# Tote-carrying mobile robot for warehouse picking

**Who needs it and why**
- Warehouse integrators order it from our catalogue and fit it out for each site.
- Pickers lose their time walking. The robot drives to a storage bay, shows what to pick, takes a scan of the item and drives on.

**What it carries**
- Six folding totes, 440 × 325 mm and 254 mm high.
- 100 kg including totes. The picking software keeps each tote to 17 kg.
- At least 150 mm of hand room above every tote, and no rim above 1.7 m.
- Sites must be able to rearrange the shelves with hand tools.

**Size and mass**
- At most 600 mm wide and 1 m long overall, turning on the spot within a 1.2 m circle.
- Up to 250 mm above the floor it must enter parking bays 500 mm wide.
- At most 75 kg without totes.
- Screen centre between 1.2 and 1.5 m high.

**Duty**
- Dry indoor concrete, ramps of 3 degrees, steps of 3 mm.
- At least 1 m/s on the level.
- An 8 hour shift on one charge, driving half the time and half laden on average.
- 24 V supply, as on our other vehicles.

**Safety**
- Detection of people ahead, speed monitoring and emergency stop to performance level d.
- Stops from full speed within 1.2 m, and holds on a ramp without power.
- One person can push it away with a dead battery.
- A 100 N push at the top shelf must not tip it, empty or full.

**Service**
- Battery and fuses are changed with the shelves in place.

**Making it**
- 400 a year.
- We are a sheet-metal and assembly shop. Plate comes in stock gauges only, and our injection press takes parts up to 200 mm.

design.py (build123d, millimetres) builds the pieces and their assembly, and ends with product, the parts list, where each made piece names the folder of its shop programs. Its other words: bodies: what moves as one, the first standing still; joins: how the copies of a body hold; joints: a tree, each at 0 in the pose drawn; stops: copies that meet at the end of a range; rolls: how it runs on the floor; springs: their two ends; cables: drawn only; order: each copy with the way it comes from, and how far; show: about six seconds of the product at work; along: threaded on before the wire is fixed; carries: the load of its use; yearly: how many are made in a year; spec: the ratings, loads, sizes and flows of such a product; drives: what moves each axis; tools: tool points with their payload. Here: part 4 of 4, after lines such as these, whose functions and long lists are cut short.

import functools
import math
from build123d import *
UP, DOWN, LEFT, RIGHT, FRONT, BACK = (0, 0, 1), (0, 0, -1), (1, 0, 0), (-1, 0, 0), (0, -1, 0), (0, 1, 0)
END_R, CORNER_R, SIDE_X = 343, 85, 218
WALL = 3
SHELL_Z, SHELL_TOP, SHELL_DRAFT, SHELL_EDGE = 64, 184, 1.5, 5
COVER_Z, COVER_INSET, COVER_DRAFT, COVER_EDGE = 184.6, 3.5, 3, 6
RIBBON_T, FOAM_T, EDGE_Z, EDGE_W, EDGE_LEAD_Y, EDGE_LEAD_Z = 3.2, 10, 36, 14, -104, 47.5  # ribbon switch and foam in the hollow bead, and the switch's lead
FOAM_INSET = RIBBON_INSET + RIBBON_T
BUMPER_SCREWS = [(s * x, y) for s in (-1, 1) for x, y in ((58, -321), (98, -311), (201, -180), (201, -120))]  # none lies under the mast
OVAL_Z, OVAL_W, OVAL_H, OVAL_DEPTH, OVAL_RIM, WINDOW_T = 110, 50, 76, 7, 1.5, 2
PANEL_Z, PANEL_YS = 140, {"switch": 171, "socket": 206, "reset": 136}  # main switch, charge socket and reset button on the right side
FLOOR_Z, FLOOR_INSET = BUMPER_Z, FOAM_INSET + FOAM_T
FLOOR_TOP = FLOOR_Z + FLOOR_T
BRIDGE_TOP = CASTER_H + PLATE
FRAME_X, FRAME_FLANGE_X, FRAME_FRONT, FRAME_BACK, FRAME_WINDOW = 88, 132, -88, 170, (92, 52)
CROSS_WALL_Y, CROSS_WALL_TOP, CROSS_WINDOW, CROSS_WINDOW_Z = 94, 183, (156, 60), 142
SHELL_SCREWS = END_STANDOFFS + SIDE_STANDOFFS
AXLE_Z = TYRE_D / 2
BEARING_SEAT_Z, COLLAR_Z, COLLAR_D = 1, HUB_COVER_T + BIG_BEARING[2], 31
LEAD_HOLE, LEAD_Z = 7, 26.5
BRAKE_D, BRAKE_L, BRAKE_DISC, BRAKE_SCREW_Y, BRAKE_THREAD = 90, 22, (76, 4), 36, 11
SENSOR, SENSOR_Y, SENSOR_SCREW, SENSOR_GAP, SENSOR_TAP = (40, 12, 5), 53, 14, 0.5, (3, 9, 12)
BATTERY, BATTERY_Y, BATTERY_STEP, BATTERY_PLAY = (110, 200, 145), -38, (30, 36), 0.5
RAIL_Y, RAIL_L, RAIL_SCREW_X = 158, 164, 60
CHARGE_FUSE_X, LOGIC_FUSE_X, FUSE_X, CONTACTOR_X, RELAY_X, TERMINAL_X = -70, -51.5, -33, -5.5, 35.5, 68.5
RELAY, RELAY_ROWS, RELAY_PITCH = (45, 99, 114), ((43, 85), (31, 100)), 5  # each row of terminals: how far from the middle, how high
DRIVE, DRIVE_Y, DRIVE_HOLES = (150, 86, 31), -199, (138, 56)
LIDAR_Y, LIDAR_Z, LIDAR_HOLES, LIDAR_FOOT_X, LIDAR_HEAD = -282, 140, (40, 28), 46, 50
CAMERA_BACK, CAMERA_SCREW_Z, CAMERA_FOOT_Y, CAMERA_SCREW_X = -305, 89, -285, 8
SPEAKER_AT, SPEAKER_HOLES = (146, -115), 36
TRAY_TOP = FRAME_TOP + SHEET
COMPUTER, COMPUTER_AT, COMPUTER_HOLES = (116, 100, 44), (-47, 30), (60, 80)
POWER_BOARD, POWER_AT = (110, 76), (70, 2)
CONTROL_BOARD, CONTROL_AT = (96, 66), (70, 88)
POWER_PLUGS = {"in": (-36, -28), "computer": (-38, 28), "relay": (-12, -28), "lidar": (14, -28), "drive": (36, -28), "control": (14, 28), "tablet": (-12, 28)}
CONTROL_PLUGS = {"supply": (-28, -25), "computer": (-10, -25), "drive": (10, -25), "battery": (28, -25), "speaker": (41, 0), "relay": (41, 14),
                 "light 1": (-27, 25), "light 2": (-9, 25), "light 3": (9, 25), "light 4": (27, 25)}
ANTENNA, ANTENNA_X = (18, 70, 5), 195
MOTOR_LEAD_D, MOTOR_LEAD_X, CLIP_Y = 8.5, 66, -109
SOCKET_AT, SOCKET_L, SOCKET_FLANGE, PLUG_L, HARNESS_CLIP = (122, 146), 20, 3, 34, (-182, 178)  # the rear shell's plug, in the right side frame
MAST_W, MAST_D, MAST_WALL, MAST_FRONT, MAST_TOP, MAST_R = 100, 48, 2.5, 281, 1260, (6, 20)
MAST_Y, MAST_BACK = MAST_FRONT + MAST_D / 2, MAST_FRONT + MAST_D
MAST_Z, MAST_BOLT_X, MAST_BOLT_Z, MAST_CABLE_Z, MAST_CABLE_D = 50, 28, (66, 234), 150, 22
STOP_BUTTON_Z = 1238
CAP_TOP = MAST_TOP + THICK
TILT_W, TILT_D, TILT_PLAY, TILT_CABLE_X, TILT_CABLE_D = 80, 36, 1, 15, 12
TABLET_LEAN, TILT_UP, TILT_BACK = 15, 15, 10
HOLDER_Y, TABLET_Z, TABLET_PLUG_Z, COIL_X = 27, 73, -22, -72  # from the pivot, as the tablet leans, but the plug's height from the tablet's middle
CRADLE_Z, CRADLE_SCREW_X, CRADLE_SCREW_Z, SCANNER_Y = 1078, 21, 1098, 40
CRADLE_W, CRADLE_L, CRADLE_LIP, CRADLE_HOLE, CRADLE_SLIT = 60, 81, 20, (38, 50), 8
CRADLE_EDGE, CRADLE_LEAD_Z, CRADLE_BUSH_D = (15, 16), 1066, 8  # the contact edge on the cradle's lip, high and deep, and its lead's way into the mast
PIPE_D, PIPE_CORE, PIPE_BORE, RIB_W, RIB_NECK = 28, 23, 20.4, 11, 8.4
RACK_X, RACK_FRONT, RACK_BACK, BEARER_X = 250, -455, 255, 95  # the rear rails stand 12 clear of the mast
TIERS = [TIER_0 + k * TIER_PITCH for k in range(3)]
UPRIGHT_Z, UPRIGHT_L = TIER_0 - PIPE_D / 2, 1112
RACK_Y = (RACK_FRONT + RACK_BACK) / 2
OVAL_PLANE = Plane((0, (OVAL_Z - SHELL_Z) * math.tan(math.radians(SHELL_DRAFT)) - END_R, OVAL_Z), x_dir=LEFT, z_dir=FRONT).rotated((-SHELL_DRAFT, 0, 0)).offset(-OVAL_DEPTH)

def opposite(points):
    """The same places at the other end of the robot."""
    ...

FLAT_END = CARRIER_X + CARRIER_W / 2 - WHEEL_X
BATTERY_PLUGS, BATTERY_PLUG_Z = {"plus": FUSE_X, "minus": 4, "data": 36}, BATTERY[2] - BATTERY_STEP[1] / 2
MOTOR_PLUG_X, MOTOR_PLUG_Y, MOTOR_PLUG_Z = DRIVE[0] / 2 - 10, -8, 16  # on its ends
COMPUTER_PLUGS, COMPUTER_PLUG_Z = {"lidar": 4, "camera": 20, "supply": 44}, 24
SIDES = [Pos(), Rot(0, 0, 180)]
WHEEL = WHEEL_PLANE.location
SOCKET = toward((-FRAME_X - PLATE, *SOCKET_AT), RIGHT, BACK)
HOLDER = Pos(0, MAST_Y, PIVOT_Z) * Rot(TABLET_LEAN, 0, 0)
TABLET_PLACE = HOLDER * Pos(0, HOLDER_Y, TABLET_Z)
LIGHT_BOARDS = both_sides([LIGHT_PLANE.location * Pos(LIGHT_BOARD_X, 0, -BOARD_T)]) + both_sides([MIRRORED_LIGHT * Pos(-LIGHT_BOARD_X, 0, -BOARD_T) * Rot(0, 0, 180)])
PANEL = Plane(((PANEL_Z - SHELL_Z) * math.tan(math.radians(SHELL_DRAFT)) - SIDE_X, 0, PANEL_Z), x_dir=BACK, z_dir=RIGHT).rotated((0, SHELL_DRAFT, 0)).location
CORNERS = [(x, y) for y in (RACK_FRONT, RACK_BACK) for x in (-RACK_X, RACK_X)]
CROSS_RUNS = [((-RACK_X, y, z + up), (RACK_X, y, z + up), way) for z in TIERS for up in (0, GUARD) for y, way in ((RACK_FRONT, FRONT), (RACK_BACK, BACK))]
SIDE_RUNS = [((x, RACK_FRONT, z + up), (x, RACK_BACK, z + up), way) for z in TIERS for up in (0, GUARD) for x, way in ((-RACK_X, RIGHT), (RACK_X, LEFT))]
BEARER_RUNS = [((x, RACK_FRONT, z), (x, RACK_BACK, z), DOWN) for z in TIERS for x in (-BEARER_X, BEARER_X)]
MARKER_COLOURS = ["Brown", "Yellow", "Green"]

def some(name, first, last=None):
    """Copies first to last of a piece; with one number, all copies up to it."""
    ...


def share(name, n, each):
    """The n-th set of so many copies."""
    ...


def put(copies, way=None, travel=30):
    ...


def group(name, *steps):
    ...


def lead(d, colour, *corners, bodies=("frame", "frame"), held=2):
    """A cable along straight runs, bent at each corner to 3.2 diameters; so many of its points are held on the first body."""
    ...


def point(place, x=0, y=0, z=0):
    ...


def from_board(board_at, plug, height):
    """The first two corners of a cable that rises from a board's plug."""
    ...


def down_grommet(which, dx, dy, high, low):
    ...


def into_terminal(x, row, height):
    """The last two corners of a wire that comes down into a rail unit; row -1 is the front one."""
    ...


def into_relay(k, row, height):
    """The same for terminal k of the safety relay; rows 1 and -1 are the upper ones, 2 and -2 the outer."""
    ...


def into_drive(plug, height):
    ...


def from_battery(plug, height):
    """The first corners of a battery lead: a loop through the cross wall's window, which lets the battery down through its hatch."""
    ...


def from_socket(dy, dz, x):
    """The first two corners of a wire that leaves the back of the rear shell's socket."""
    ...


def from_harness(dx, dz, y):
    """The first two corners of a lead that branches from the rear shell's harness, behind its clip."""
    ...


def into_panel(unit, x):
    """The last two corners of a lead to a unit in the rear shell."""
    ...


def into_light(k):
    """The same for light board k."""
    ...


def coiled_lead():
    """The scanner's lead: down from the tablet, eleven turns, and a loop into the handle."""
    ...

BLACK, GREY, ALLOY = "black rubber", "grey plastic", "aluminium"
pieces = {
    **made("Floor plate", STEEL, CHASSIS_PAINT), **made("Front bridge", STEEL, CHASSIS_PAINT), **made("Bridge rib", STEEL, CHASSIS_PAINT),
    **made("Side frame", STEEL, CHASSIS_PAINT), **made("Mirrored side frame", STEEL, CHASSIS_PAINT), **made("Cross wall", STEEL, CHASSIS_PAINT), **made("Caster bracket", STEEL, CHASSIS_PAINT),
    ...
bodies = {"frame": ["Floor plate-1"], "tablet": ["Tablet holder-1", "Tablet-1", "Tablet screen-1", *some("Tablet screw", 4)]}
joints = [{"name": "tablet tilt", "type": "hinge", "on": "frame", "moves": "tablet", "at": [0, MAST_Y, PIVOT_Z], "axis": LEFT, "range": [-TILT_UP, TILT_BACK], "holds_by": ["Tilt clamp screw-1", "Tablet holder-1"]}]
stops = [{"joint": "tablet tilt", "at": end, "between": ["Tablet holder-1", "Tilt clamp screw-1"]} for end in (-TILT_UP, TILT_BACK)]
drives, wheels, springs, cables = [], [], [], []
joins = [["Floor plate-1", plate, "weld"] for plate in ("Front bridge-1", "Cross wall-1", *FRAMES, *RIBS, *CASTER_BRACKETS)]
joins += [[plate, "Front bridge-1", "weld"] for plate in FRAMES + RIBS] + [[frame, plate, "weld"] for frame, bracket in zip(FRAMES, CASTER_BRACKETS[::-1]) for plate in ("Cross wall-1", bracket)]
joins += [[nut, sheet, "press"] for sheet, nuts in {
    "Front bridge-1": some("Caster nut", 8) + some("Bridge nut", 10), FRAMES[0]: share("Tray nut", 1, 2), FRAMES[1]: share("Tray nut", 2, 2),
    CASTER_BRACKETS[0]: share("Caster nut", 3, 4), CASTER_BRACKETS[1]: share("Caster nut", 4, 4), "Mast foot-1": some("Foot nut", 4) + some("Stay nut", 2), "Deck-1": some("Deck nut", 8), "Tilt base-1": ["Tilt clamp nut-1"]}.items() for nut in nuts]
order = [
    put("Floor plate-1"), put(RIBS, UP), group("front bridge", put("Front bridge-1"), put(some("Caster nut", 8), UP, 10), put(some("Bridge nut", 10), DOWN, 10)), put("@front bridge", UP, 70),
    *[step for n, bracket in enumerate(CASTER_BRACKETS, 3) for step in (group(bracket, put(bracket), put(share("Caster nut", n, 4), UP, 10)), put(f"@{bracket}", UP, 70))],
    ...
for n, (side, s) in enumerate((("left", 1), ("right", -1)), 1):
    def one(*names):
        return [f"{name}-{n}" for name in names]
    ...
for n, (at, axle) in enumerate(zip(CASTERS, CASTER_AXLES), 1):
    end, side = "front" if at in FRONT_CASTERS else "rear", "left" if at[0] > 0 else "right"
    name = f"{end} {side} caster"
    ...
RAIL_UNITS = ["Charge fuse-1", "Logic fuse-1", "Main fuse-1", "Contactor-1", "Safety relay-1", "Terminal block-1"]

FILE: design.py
order += [
    *[step for n, way in ((1, FRONT), (2, BACK)) for step in (group(f"bumper {n}", put(f"Bumper-{n}"), put(f"Ribbon switch-{n}", DOWN, 20), put(f"Bumper foam-{n}", DOWN, 20)), put(f"@bumper {n}", way, 270))],
    put(some("Bumper screw", 2 * len(BUMPER_SCREWS)), UP, 70), put(some("Long standoff", 6), UP), put(some("Standoff screw", 3, 8), DOWN),
    group("mast", put("Mast-1"), put("Mast nut plate-1", DOWN, 210), group("mast foot", put("Mast foot-1"), put(some("Foot nut", 4), UP, 10), put(some("Stay nut", 2), DOWN, 10)), put("@mast foot", FRONT),
          put(some("Mast screw", 4), FRONT), put("Mast bush-1", FRONT, 20)), put("@mast", UP, 220), put(some("Foot screw", 4), DOWN),
    put("DIN rail-1", UP, 160), put(some("Rail screw", 2), UP), put(RAIL_UNITS, UP, 160), put("Shell socket-1", RIGHT), put("Ring nut-5", LEFT), put("Cable clip-1", RIGHT, 8), put("Cable clip-2", LEFT, 8),
    *[step for n in (1, 2) for step in (group(f"strap {n}", put(f"Battery strap-{n}"), put(f"Battery pad-{n}", DOWN, 10)), put(f"@strap {n}", UP, 160))], put(some("Strap screw", 4), UP, 150),
    put(["Servo drive-1", "Speaker-1"], UP, 160), put(some("Drive screw", 4) + some("Speaker screw", 2), UP, 40),
    group("camera", put("Camera bracket-1"), put("Depth camera-1", FRONT), put(some("Camera screw", 2), BACK)), put("@camera", FRONT, 60), put(some("Bracket screw", 2), UP),
    group("lidar", put("Lidar bracket-1"), put("Lidar-1", UP), put(some("Lidar screw", 4), DOWN, 45)), put("@lidar", UP, 45), put(some("Bracket screw", 3, 6), UP, 45),
    group("tray", put("Board tray-1"), put(some("Board post", 8), DOWN, 12), put(some("Grommet", 2) + some("Antenna", 2), UP, 10), put(["Power board-1", "Control board-1", "Computer-1"], UP),
          put(some("Board screw", 8), UP), put(some("Computer screw", 4), DOWN)), put("@tray", UP, 80), put(some("Tray screw", 4), UP),
]
joins += [[unit, "DIN rail-1", "snap"] for unit in RAIL_UNITS] + [["Mast bush-1", "Mast foot-1", "snap"]]
joins += [[f"{a}-{n}", f"{b}-{n}", "glue"] for a, b in (("Battery pad", "Battery strap"), ("Ribbon switch", "Bumper"), ("Bumper foam", "Bumper")) for n in (1, 2)]
joins += [[copy, "Board tray-1", "press"] for copy in some("Board post", 8) + some("Grommet", 2)]

for n, (shell, way) in enumerate((("Front shell-1", FRONT), ("Rear shell-1", BACK)), 1):
    steps = [put(shell)]
    for lens, k in ((f"Lens-{n}", n), (f"Mirrored lens-{n}", n + 2)):
        inward = list(point(LIGHT_BOARDS[k - 1], z=-1) - LIGHT_BOARDS[k - 1].position)
        steps += [put(lens, inward), put(f"Light board-{k}", inward, 10), put(share("Lens screw", k, 2), inward, 12)]
        joins.append([lens, shell, "glue"])
    if n == 1:
        steps += [put("Camera bezel-1", -OVAL_PLANE.z_dir, 15), put("Camera window-1", BACK, 10)]
    else:
        outward = point(PANEL, z=1) - PANEL.position
        steps += [put(["Main switch-1", "Charge socket-1", "Reset button-1"], outward, 40), put(some("Ring nut", 3), -outward), put("Cable clip-3", DOWN, 2)]
    order.append(group(shell, *steps))

# Each shell comes off with the rack on: the front one's screws lie in the lidar's slot, the rear one's under the cover's plugs, two of them below finger holes in the bottom board.
# The rear shell draws back 300 on its harness's loop, which bares its plug on the right flank; the fuses lie behind it. The battery comes out through its hatch, with the robot on a stand.
# For the boards the rack is unbolted, the cover slides up the mast and the deck lifts off.
order += [
    put("@Front shell-1", FRONT, 350), put("Slot liner-1", UP, 80), put(some("Shell screw", 4), UP, 20),
    group("deck", put("Deck-1"), put(some("Deck nut", 8), DOWN, 10)), put("@deck", UP), put(some("Deck screw", 4) + some("Stay screw", 2), UP),
    put("Top cover-1", UP, MAST_TOP - COVER_Z + 10), put(some("Cover screw", 6), UP),
    put("Ring nut-4", UP, 45), put("Stop button-1", BACK, 40), put("Edge bush-1", BACK, 10), put("Scanner cradle-1", BACK), put(some("Cradle screw", 2), BACK, 12), put("Cradle edge-1", BACK, 10),
    put("Mast cap-1", UP), put(some("Mast cap screw", 2), UP),
    group("tilt base", put("Tilt base-1"), put("Tilt clamp nut-1", RIGHT, 10)), put("@tilt base", UP), put(some("Tilt base screw", 4), UP, 50), put("Cable bush-1", UP, 15),
    group("tablet", put("Tablet holder-1"), put(["Tablet-1", "Tablet screen-1"], point(HOLDER, y=1) - HOLDER.position), put(some("Tablet screw", 4), point(HOLDER, y=-1) - HOLDER.position, 12)),
    put("@tablet", BACK, 50), put(["Pivot screw-1", "Tilt clamp screw-1"], LEFT, 20), put("Pivot screw-2", RIGHT, 20), put("Pivot nut-1", RIGHT, 10), put("Pivot nut-2", LEFT, 10), {"put": ["Scanner-1"], "path": [[0, 0, 85], [0, 90, 0]]},
    put("Battery-1", DOWN, 150), put("Battery hatch-1", DOWN), put(some("Hatch screw", 4), DOWN),
]
joins += [["Camera bezel-1", "Front shell-1", "glue"], ["Camera window-1", "Camera bezel-1", "glue"], ["Scanner-1", "Scanner cradle-1", "rests"], ["Cable bush-1", "Tilt base-1", "snap"]]
joins += [["Cradle edge-1", "Scanner cradle-1", "glue"], ["Edge bush-1", "Mast-1", "snap"], ["Cable clip-3", "Rear shell-1", "glue"]]
joins += [[antenna, "Board tray-1", "glue"] for antenna in some("Antenna", 2)] + [[plug, "Top cover-1", "snap"] for plug in some("Hole plug", 4)]

# The rack: each connector slides along a rib to its place, and its screw then closes its jaws and spreads its spigot.
RAILS = some("Cross rail", 12) + some("Long rail", 18)
BOARDS = ["Bottom board-1", *some("Shelf board", 2)]
rack = [put(some("Upright", 4))]


def jaw_screws(k):
    return put(share("Connector screw", k, 2), (CROSS_RUNS + SIDE_RUNS + BEARER_RUNS)[k - 1][2], 25)


def rail_group(k, *fittings):
    """Rail k with its two connectors."""
    way = LEFT if k <= 12 else BACK
    return group(RAILS[k - 1], put(RAILS[k - 1]), *fittings, put(f"Connector-{2 * k - 1}", [-v for v in way], 20), put(f"Connector-{2 * k}", way, 20), jaw_screws(k))


for tier, z in enumerate(TIERS):
    front, back, drop = 4 * tier + 1, 4 * tier + 2, UPRIGHT_Z + UPRIGHT_L - z + 20
    shelf = [put([RAILS[front - 1], RAILS[back - 1]])]
    for j, way in enumerate((RIGHT, LEFT)):
        k, clamps = 25 + 2 * tier + j, share("Rack clamp", 2 - j, 2)
        fittings = [put(clamps[0], FRONT, 220), put(clamps[1], BACK, 70), put(share("Rack clamp screw", 2 - j, 2), [-v for v in way])] if tier == 0 else []
        shelf += [rail_group(k, *fittings), put(f"@{RAILS[k - 1]}", way, 140)]
        joins += [[f"Connector-{2 * k - 1}", RAILS[front - 1], "clamp"], [f"Connector-{2 * k}", RAILS[back - 1], "clamp"]]
        if tier == 0:
            shelf += [put(f"Connector-{61 + j}", way, 140), put(f"Stub-{j + 1}", BACK, 20), put(f"Connector screw-{61 + j}", UP, 25), put(f"Pipe cap-{9 + j}", BACK, 15)]
            joins += [[f"Connector-{61 + j}", RAILS[back - 1], "clamp"], [f"Connector-{61 + j}", f"Stub-{j + 1}", "clamp"], [f"Pipe cap-{9 + j}", f"Stub-{j + 1}", "press"]]
            joins += [[clamp, RAILS[k - 1], "clamp"] for clamp in clamps]
    shelf += [put([f"Connector-{2 * k - 1}" for k in (front, back)], RIGHT, 20), put([f"Connector-{2 * k}" for k in (front, back)], LEFT, 20), jaw_screws(front), jaw_screws(back)]
    rack += [group(f"shelf {tier + 1}", *shelf), put(f"@shelf {tier + 1}", UP, drop)]
    for k in (front + 12, back + 12, front + 2, back + 2, front + 14, back + 14):
        rack += [put(BOARDS[tier], UP, drop)] * (k == front + 2) + [rail_group(k), put(f"@{RAILS[k - 1]}", UP, drop)]
    joins += [[BOARDS[tier], RAILS[24 + 2 * tier + j], "rests"] for j in (0, 1)] + [[tote, BOARDS[tier], "rests"] for tote in share("Tote base", tier + 1, 2)]

for k, rail in enumerate(RAILS, 1):
    joins += [[connector, rail, "clamp"] for connector in share("Connector", k, 2)]
for k, (start, end, _) in enumerate(CROSS_RUNS + SIDE_RUNS, 1):
    joins += [[connector, f"Upright-{CORNERS.index(at[:2]) + 1}", "clamp"] for connector, at in zip(share("Connector", k, 2), (start, end))]
joins += [[f"Pipe cap-{k + 1}", f"Upright-{k % 4 + 1}", "press"] for k in range(8)]

# Markers: each with the pipe that it sticks on, and the way that it faces
markers = [(f"{colour} short marker-{k + 1}", f"Upright-{k // 2 + 1}", (FRONT, RIGHT, FRONT, LEFT)[k]) for colour in MARKER_COLOURS for k in range(4)]
markers += [(f"Blue short marker-{k + 1}", f"Upright-{k % 4 // 2 + 3}", (BACK, RIGHT, BACK, LEFT)[k % 4]) for k in range(8)]
markers += [(f"{colour} long marker-{k + 1}", RAILS[4 * tier + (0, 12, 13)[k]], (FRONT, RIGHT, LEFT)[k]) for tier, colour in enumerate(MARKER_COLOURS) for k in range(3)]
markers += [("Blue long marker-1", RAILS[5], BACK), ("Blue side marker-1", RAILS[16], RIGHT), ("Blue side marker-2", RAILS[17], LEFT), ("Code card-1", RAILS[11], BACK)]
joins += [[strip, host, "glue"] for strip, host, _ in markers]  # double-sided tape
rack += [put(some("Pipe cap", 4), UP, 15), put(some("Pipe cap", 5, 8), DOWN, 15), *[put([strip for strip, _, faces in markers if faces == way], way, 10) for way in (FRONT, BACK, LEFT, RIGHT)]]
order += [group("rack", *rack), {"put": ["@rack"], "path": [[0, 0, 8], [0, -700, 0]]}, {"put": some("Rack screw", 8), "path": [[0, 0, 100], [0, -700, 0]]}]
order += [put("Shell plug-1", RIGHT, 15), put("@Rear shell-1", BACK, 350)]
for n, (x, y) in enumerate(opposite(SHELL_SCREWS), 1):
    away = [0, 150, 0] if y > RACK_BACK else [math.copysign(150, x), 0, 0]
    order += [{"put": [f"Shell screw-{n + 4}"], "path": [[0, 0, 170], away]}, {"put": [f"Hole plug-{n}"], "path": [[0, 0, 90], away]}]
order += [{"put": [f"Tote {part}-{k}" for part in ("base", "walls", "rim")], "path": [[0, 0, 40], [0, -750, 0]]} for k in (2, 1, 4, 3, 6, 5)]

# Supply and wiring
#   24 V main, battery, 30 A fuse: the contactor's input, the logic fuse and the charge fuse. All returns go to the terminal block.
#   24 V charge, 16 A fuse: the charge socket.
#   24 V drive, contactor, 30 A: the dual servo drive; one hybrid cable takes three phases of 1.5 mm2 (7 A, 21 A peak) and the encoder to each hub motor.
#   24 V logic, 5 A fuse, main switch, power board: computer 1.3 A; the drive's logic and encoders 0.2 A; lidar 0.2 A, on the safety relay's rail, so that their signals match;
#     safety relay with its speed sensors, contactor coil and both brakes 0.6 A, 1.6 A as the brakes lift.
#   12 V, power board, 2 A: control board 0.5 A, which switches the red, green and blue of the four light boards, and the speaker.
#   5 V, power board, 2 A: tablet, which feeds the scanner by its coiled lead. The computer feeds the camera by USB and has its own fan.
#   These currents are peaks. Over a shift the electronics take about 47 W, and the wheels 22 W (driving half the time, half laden): 8.7 h on 90 % of 672 Wh.
#   Rear shell: main switch, charge socket, reset button and both rear lights share one harness and plug; what stays live is on the socket's sunk contacts.
#   Safe speed: the safety relay reads a two-channel sensor on each wheel, and from these alone picks the lidar's field and the limit for reversing. The control board only reads its state.
#     If a wheel is too fast, a stop falls behind its ramp or two channels differ, it takes the torque off and drops the brakes at once.
#   Emergency stop: the stop button's two closed contacts, the charge socket's pilot and the switches of both brake levers go to the safety relay.
#     It orders a quick stop, and at standstill takes the torque off, opens the contactor and lets the brakes close. It stays so until the reset button is pressed.
#   Contact edges, in both bumpers and on the scanner's cradle: torque off and brakes at once. From the creep of 0.05 m/s the laden robot runs on 5.5, of the 7 that a bumper gives.
#   Protective stop: the lidar's two safe outputs order the watched ramp, torque off and brakes, but leave the contactor shut; the robot goes on by itself once the field is clear.
#   Brakes: each is fed by a safe output of the relay, and closes whenever power fails; laden on 3 degrees they hold 3.7 of their 6 N m.
#     Raising the lever in each wheel arch latches its brake open without power, so that one person can push the robot.
#   Data: CAN from the control board to drive, battery and safety relay; USB from the computer to control board and camera; Ethernet to the lidar; two antenna leads.
BATTERY_FACE = BATTERY_Y + BATTERY[1] / 2 - BATTERY_STEP[0] + 4
DATA_PLUG = BATTERY_PLUGS["data"], BATTERY_FACE, FLOOR_Z + BATTERY_PLUG_Z
LIDAR_FACE, LIDAR_PLUG_Z = LIDAR_Y + 34, LIDAR_Z + 20
PORT_FRONT, PORT_BACK, PORT_Z = COMPUTER_AT[1] - COMPUTER[1] / 2 - 3, COMPUTER_AT[1] + COMPUTER[1] / 2 + 3, TRAY_TOP + COMPUTER_PLUG_Z
PORT_X = {name: COMPUTER_AT[0] + x for name, x in COMPUTER_PLUGS.items()}
INLET_X, INLET_Y = POWER_PLUGS["in"]
TABLET_PLUG = [point(TABLET_PLACE, TILT_CABLE_X, y, TABLET_PLUG_Z) for y in (-4, -17.4)]
BREAKOUT = HARNESS_CLIP[0], HARNESS_CLIP[1] + 8, SHELL_TOP - WALL - (FRAME_X - MOTOR_LEAD_X)
EDGE_END = 24, MAST_BACK + CRADLE_L + CRADLE_EDGE[1] / 2, CRADLE_Z + CRADLE_LIP - CRADLE_EDGE[0]
RED_WIRE, DATA, SAFETY = "red rubber", "grey rubber", "yellow rubber"

cables += [
    lead(4, RED_WIRE, *from_battery("plus", 160), *into_terminal(FUSE_X, 1, 160)),
    lead(4, BLACK, *from_battery("minus", 176), (TERMINAL_X - 5, CROSS_WALL_Y + 8, 176), *into_terminal(TERMINAL_X - 5, -1, 176)),
    lead(4, RED_WIRE, *into_terminal(FUSE_X + 1, -1, 134)[::-1], *into_terminal(CONTACTOR_X - 12, 1, 134)),
    lead(2.5, RED_WIRE, *into_terminal(FUSE_X - 1.5, -1, 112)[::-1], *into_terminal(LOGIC_FUSE_X, -1, 112)),
    lead(3, RED_WIRE, *into_terminal(FUSE_X, -1, 122)[::-1], *into_terminal(CHARGE_FUSE_X, -1, 122)),
    lead(3, RED_WIRE, *from_socket(3, -5, -60), *into_terminal(CHARGE_FUSE_X, 1, 141)),
    lead(3, BLACK, *from_socket(-3, -5, -46), (-46, 214, 136), (TERMINAL_X + 5, 214, 136), *into_terminal(TERMINAL_X + 5, 1, 136)),
    lead(2.5, RED_WIRE, *from_socket(5, 0, LOGIC_FUSE_X), *into_terminal(LOGIC_FUSE_X, 1, SOCKET_AT[1])),
    lead(2.5, RED_WIRE, *from_socket(5, 5, -62), (-62, 171, 151), (-62, 171, 242), (10, 171, 242), (10, -26, 242), *from_board(POWER_AT, (INLET_X - 4, INLET_Y), 242)[::-1]),
    lead(2.5, BLACK, *from_board(POWER_AT, (INLET_X + 4, INLET_Y), 247), (TERMINAL_X + 5, 176, 247), (TERMINAL_X + 5, 176, 156), *into_terminal(TERMINAL_X - 5, 1, 125)),
    lead(4, RED_WIRE, *into_terminal(CONTACTOR_X - 12, -1, 148)[::-1], (CONTACTOR_X - 12, 86, 148), (61, 86, 148), (61, -140, 148), *into_drive("plus", 152)),
    lead(4, BLACK, *into_terminal(TERMINAL_X + 5, -1, 150)[::-1], (68, 80, 150), (68, -144, 150), *into_drive("minus", 151)),
    lead(3, BLACK, *from_board(POWER_AT, POWER_PLUGS["drive"], 218), *down_grommet(1, 4, 8, 218, 166), (74, -142, 166), *into_drive("logic", 166)),
    lead(3, BLACK, *from_board(POWER_AT, POWER_PLUGS["relay"], 222), (70, 150, 222), *into_relay(3, 1, 222)),
    lead(3, RED_WIRE, *into_relay(0, -1, 156)[::-1], *into_terminal(CONTACTOR_X, -1, 156)),
    lead(3, SAFETY, *into_relay(0, -2, 168)[::-1], (-66, 112, 168), (-66, 60, 156), (-66, -142, 156), *into_drive("stop", 156)),
    lead(3, SAFETY, (16, LIDAR_FACE, LIDAR_PLUG_Z), (16, -234, LIDAR_PLUG_Z), (80, -180, 158), (80, 50, 158), *into_relay(6, -2, 158)),
    lead(4, SAFETY, (-4, MAST_BACK - 22, STOP_BUTTON_Z - 10), (-4, MAST_BACK - 22, MAST_CABLE_Z), (-4, 250, MAST_CABLE_Z), *into_relay(4, 2, MAST_CABLE_Z)),
    lead(2.5, SAFETY, EDGE_END, (*EDGE_END[:2], CRADLE_LEAD_Z), (EDGE_END[0], MAST_BACK + 12, CRADLE_LEAD_Z), (0, MAST_BACK + 12, CRADLE_LEAD_Z), (0, MAST_BACK - 13, CRADLE_LEAD_Z),
         (2, MAST_BACK - 13, MAST_CABLE_Z - 6), (2, 250, MAST_CABLE_Z - 6), *into_relay(3, 2, MAST_CABLE_Z - 6)),
    lead(3, SAFETY, *from_socket(0, 0, -42), (-42, 201, SOCKET_AT[1]), *into_relay(0, 2, SOCKET_AT[1])),
    lead(2, SAFETY, *from_socket(-5, 0, -38), (-38, 201, 153), *into_relay(1, 2, 153)),
    lead(3, SAFETY, (SIDE_X - FOAM_INSET, EDGE_LEAD_Y, EDGE_LEAD_Z), (180, EDGE_LEAD_Y, EDGE_LEAD_Z), (180, EDGE_LEAD_Y, 170), (128, EDGE_LEAD_Y, 170), (128, 189, 170), *into_relay(7, 1, 170)),
    lead(3, SAFETY, (FOAM_INSET - SIDE_X, -EDGE_LEAD_Y, EDGE_LEAD_Z), (-170, -EDGE_LEAD_Y, EDGE_LEAD_Z), (-170, 120, 76), (-170, 112, 176), (-150, 189, 176), *into_relay(0, 1, 176)),
    lead(3, BLACK, *from_board(POWER_AT, POWER_PLUGS["lidar"], 222), *down_grommet(1, -2, -9, 222, 172), (68, -175, 172), (10, -222, LIDAR_PLUG_Z), (10, LIDAR_FACE, LIDAR_PLUG_Z)),
    lead(3, BLACK, *from_board(POWER_AT, POWER_PLUGS["computer"], 230), (20, -44, 230), (PORT_X["supply"], -44, PORT_Z), (PORT_X["supply"], PORT_FRONT, PORT_Z)),
    lead(3, BLACK, *from_board(POWER_AT, POWER_PLUGS["control"], 216), *from_board(CONTROL_AT, CONTROL_PLUGS["supply"], 216)[::-1]),
    lead(3, DATA, *from_board(CONTROL_AT, CONTROL_PLUGS["computer"], 226), (14, 104, 226), (PORT_X["supply"], 104, PORT_Z), (PORT_X["supply"], PORT_BACK, PORT_Z)),
    lead(3, DATA, *from_board(CONTROL_AT, CONTROL_PLUGS["drive"], 228), *down_grommet(1, -3, -2, 228, 160), (67, -143, 160), *into_drive("data", 160)),
    lead(3, DATA, *from_board(CONTROL_AT, CONTROL_PLUGS["battery"], 234), *down_grommet(1, -6, 7, 234, 174), (65, 40, 174), (65, 72, DATA_PLUG[2]), (DATA_PLUG[0], 72, DATA_PLUG[2]), DATA_PLUG),
    lead(3, DATA, *from_board(CONTROL_AT, CONTROL_PLUGS["relay"], 218), (84, 150, 218), *into_relay(5, 1, 218)),
    lead(2, BLACK, *from_board(CONTROL_AT, CONTROL_PLUGS["speaker"], 228), *down_grommet(1, 10, 0, 228, 176), (80, -126, 176), (SPEAKER_AT[0], -126, 150), (*SPEAKER_AT, 100), (*SPEAKER_AT, FLOOR_TOP + 20)),
    lead(5, "blue rubber", (PORT_X["lidar"], PORT_FRONT, PORT_Z), (PORT_X["lidar"], -46, PORT_Z), *down_grommet(0, -8, -4, PORT_Z, 170), (-78, -160, 170), (-12, -215, LIDAR_PLUG_Z), (-12, LIDAR_FACE, LIDAR_PLUG_Z)),
    lead(4, BLACK, (PORT_X["camera"], PORT_FRONT, PORT_Z), (PORT_X["camera"], -50, PORT_Z), *down_grommet(0, 8, -4, PORT_Z, 166), (-60, -146, 166), (-50, -180, 150), (-50, -252, 150), (-50, -252, OVAL_Z + 12), (0, -252, OVAL_Z + 12),
         (0, CAMERA_BACK + 3, OVAL_Z + 12)),
    lead(4, BLACK, *TABLET_PLUG, (TILT_CABLE_X, MAST_Y, CAP_TOP + 30), (TILT_CABLE_X, MAST_Y, 400), (4, MAST_Y, 260), (4, MAST_Y, MAST_CABLE_Z + 4), (4, 255, MAST_CABLE_Z + 4), (4, 225, 232),
         *from_board(POWER_AT, POWER_PLUGS["tablet"], 232)[::-1], bodies=("tablet", "frame")),
    coiled_lead(),
    lead(3, BLACK, *from_board(CONTROL_AT, CONTROL_PLUGS["light 1"], 239), *down_grommet(1, 5, -8, 239, 176), (72, -225, 176), (105, -225, 168), (105, -138, 168), (130, -138, 168), *into_light(1)),
    lead(3, BLACK, *from_board(CONTROL_AT, CONTROL_PLUGS["light 3"], 236), (20, 20, 236), (20, -56, 236), *down_grommet(0, 0, -11, 236, 176), (-72, -225, 176), (-105, -225, 168), (-105, -138, 168), (-130, -138, 168), *into_light(3)),
    lead(3, BLACK, *from_socket(0, 5, -56), (-56, 154, 151), (-56, 154, 224), *from_board(CONTROL_AT, CONTROL_PLUGS["light 2"], 224)[::-1]),
    lead(3, BLACK, *from_socket(-5, 5, -50), (-50, 162, 151), (-50, 162, 227), *from_board(CONTROL_AT, CONTROL_PLUGS["light 4"], 227)[::-1]),
    # The rear shell's harness lies in a loop of 410 over the right rear caster's bracket
    lead(MOTOR_LEAD_D, BLACK, point(SOCKET, z=SOCKET_FLANGE + PLUG_L), (-157, *SOCKET_AT), (-157, 175, 120), (-157, 275, 120), (-100, 275, 126), (-100, 146, BREAKOUT[2]), (BREAKOUT[0], 146, BREAKOUT[2]), BREAKOUT),
    lead(4, RED_WIRE, *from_harness(-1.5, -1.5, 233), (-160, 233, PANEL_Z), *into_panel("socket", -160)),
    lead(3, RED_WIRE, *from_harness(2, -1.5, 200), (-160, 200, 152), *into_panel("switch", -160)),
    lead(2.5, SAFETY, *from_harness(2.2, 1.5, 208), (-162, 208, 160), (-170, 160, 148), *into_panel("reset", -170)),
    lead(3, BLACK, *from_harness(0, 2.5, 218), *into_light(2)),
    lead(3, BLACK, *from_harness(-2.3, 1.5, 244), (-140, 280, 144), *[(x, y, 144) for x, y in ((-72, 323), (-35, 333), (35, 333), (72, 323))], (115, 240, 150), *into_light(4)),
]
for (side, s), place, port in zip((("left", 1), ("right", -1)), SIDES, ("camera", "lidar")):
    motor, carrier, x, y, z = place * WHEEL, f"{side} carrier", s * MOTOR_LEAD_X, DRIVE_Y + MOTOR_PLUG_Y, BRIDGE_TOP + MOTOR_PLUG_Z
    split_z, brake, sensor, in_motor = COLLAR_Z - 7, point(motor, BRAKE_D / 2, 0, FLAT_END + 4), point(motor, 7, SENSOR_Y, FLAT_END + 14), (carrier, carrier)
    brake_k, brake_z, sensor_k, sensor_row, sensor_z = (7, 160, 6, 2, 166) if s > 0 else (2, 171, 1, 1, 182)
    cables += [
        lead(MOTOR_LEAD_D, BLACK, point(motor, z=split_z), (x, 0, AXLE_Z), (x, -52, 74), (x, -88, z), (x, -128, z), (s * 100, -165, z), (s * 100, y, z), (s * MOTOR_PLUG_X, y, z), bodies=(carrier, "frame")),
        *[lead(2.2, colour, point(motor, u, v, split_z), point(motor, u, v, LEAD_Z + rise), point(motor, -35, v, LEAD_Z + rise), bodies=in_motor)
          for colour, u, v, rise in ((SAFETY, -2.2, -1.1, -0.1), ("green rubber", -2.2, 1.1, -0.1), ("blue rubber", -0.4, 0, 1.8))],
        lead(3, DATA, point(motor, 2.1, 0, split_z), point(motor, 2.1, 0, LEAD_Z + 1.5), point(motor, 27, 0, LEAD_Z + 1.5), point(motor, 21, 19, LEAD_Z), bodies=in_motor),
        lead(3, BLACK, brake, (brake.X, 0, brake_z), (brake.X, RAIL_Y + RELAY_ROWS[0][0], brake_z), *into_relay(brake_k, 2, brake_z), bodies=(carrier, "frame"), held=3),
        lead(3, SAFETY, sensor, (sensor.X, sensor.Y, sensor_z), (sensor.X, RAIL_Y + RELAY_ROWS[2 - sensor_row][0], sensor_z), *into_relay(sensor_k, sensor_row, sensor_z), bodies=(carrier, "frame"), held=3),
        lead(1.5, BLACK, (PORT_X[port], PORT_BACK, PORT_Z), (PORT_X[port], 128, PORT_Z), (s * 150, 128, 210), (s * ANTENNA_X, 70, TRAY_TOP + 3), (s * ANTENNA_X, ANTENNA[1] / 2, TRAY_TOP + 3)),
    ]

product = {
    "name": "100 tote-carrying mobile robot",
    "yearly": 400,
    "pieces": pieces, "bodies": bodies, "joins": joins, "joints": joints, "stops": stops, "springs": springs, "drives": drives, "cables": cables, "order": order,
    "rolls": {"along": FRONT, "wheels": wheels},
    # A tote takes 17 kg at most; the picking software deals the items out by their weights, and keeps the three front totes together within 17 kg of the three rear ones. The controller speeds up at 0.4 m/s2 and stops at 0.8, in 1.5 s and 0.9 m from 1.2 m/s.
    # On its rated slope of 3 degrees it keeps to 0.4 m/s and stops at 0.4 m/s2, in 0.2 m. Either stop needs a friction of 0.45 at most, and lifts no drive wheel, even with only the front totes laden.
    # It keeps to 0.6 m/s in curves, takes a 3 mm step at 0.3 m/s, and backs only on the level at 0.05 m/s, behind the contact edges of its rear bumper and its cradle.
    # With empty totes, a push at the top rail lifts its casters from 70 N backward, 60 N forward and 40 N sideways. It then leans on its springs by less than 3 degrees, up to 115, 110 and 70 N.
    "tools": [{"on": RAILS[26], "at": [0, RACK_Y, TIERS[1] + PIPE_D / 2], "payload_kg": 100}],
    "carries": [{"on": RAILS[24:], "newtons": 1000}],
    "show": [
        {"move": {"roll": 500}, "seconds": 2},
        {"move": {"tablet tilt": -TILT_UP}, "light": True, "seconds": 0.7},
        {"move": {"tablet tilt": 0}, "seconds": 0.5},
        {"move": {"roll": 1000}, "seconds": 2},
        {"move": {"roll": 940, **{joint["name"]: 180 for joint in joints if "swivel" in joint["name"]}}, "seconds": 1.4},
    ],
    "spec": {"grams": 61000, "volts": 24, "run_hours": 8},
}
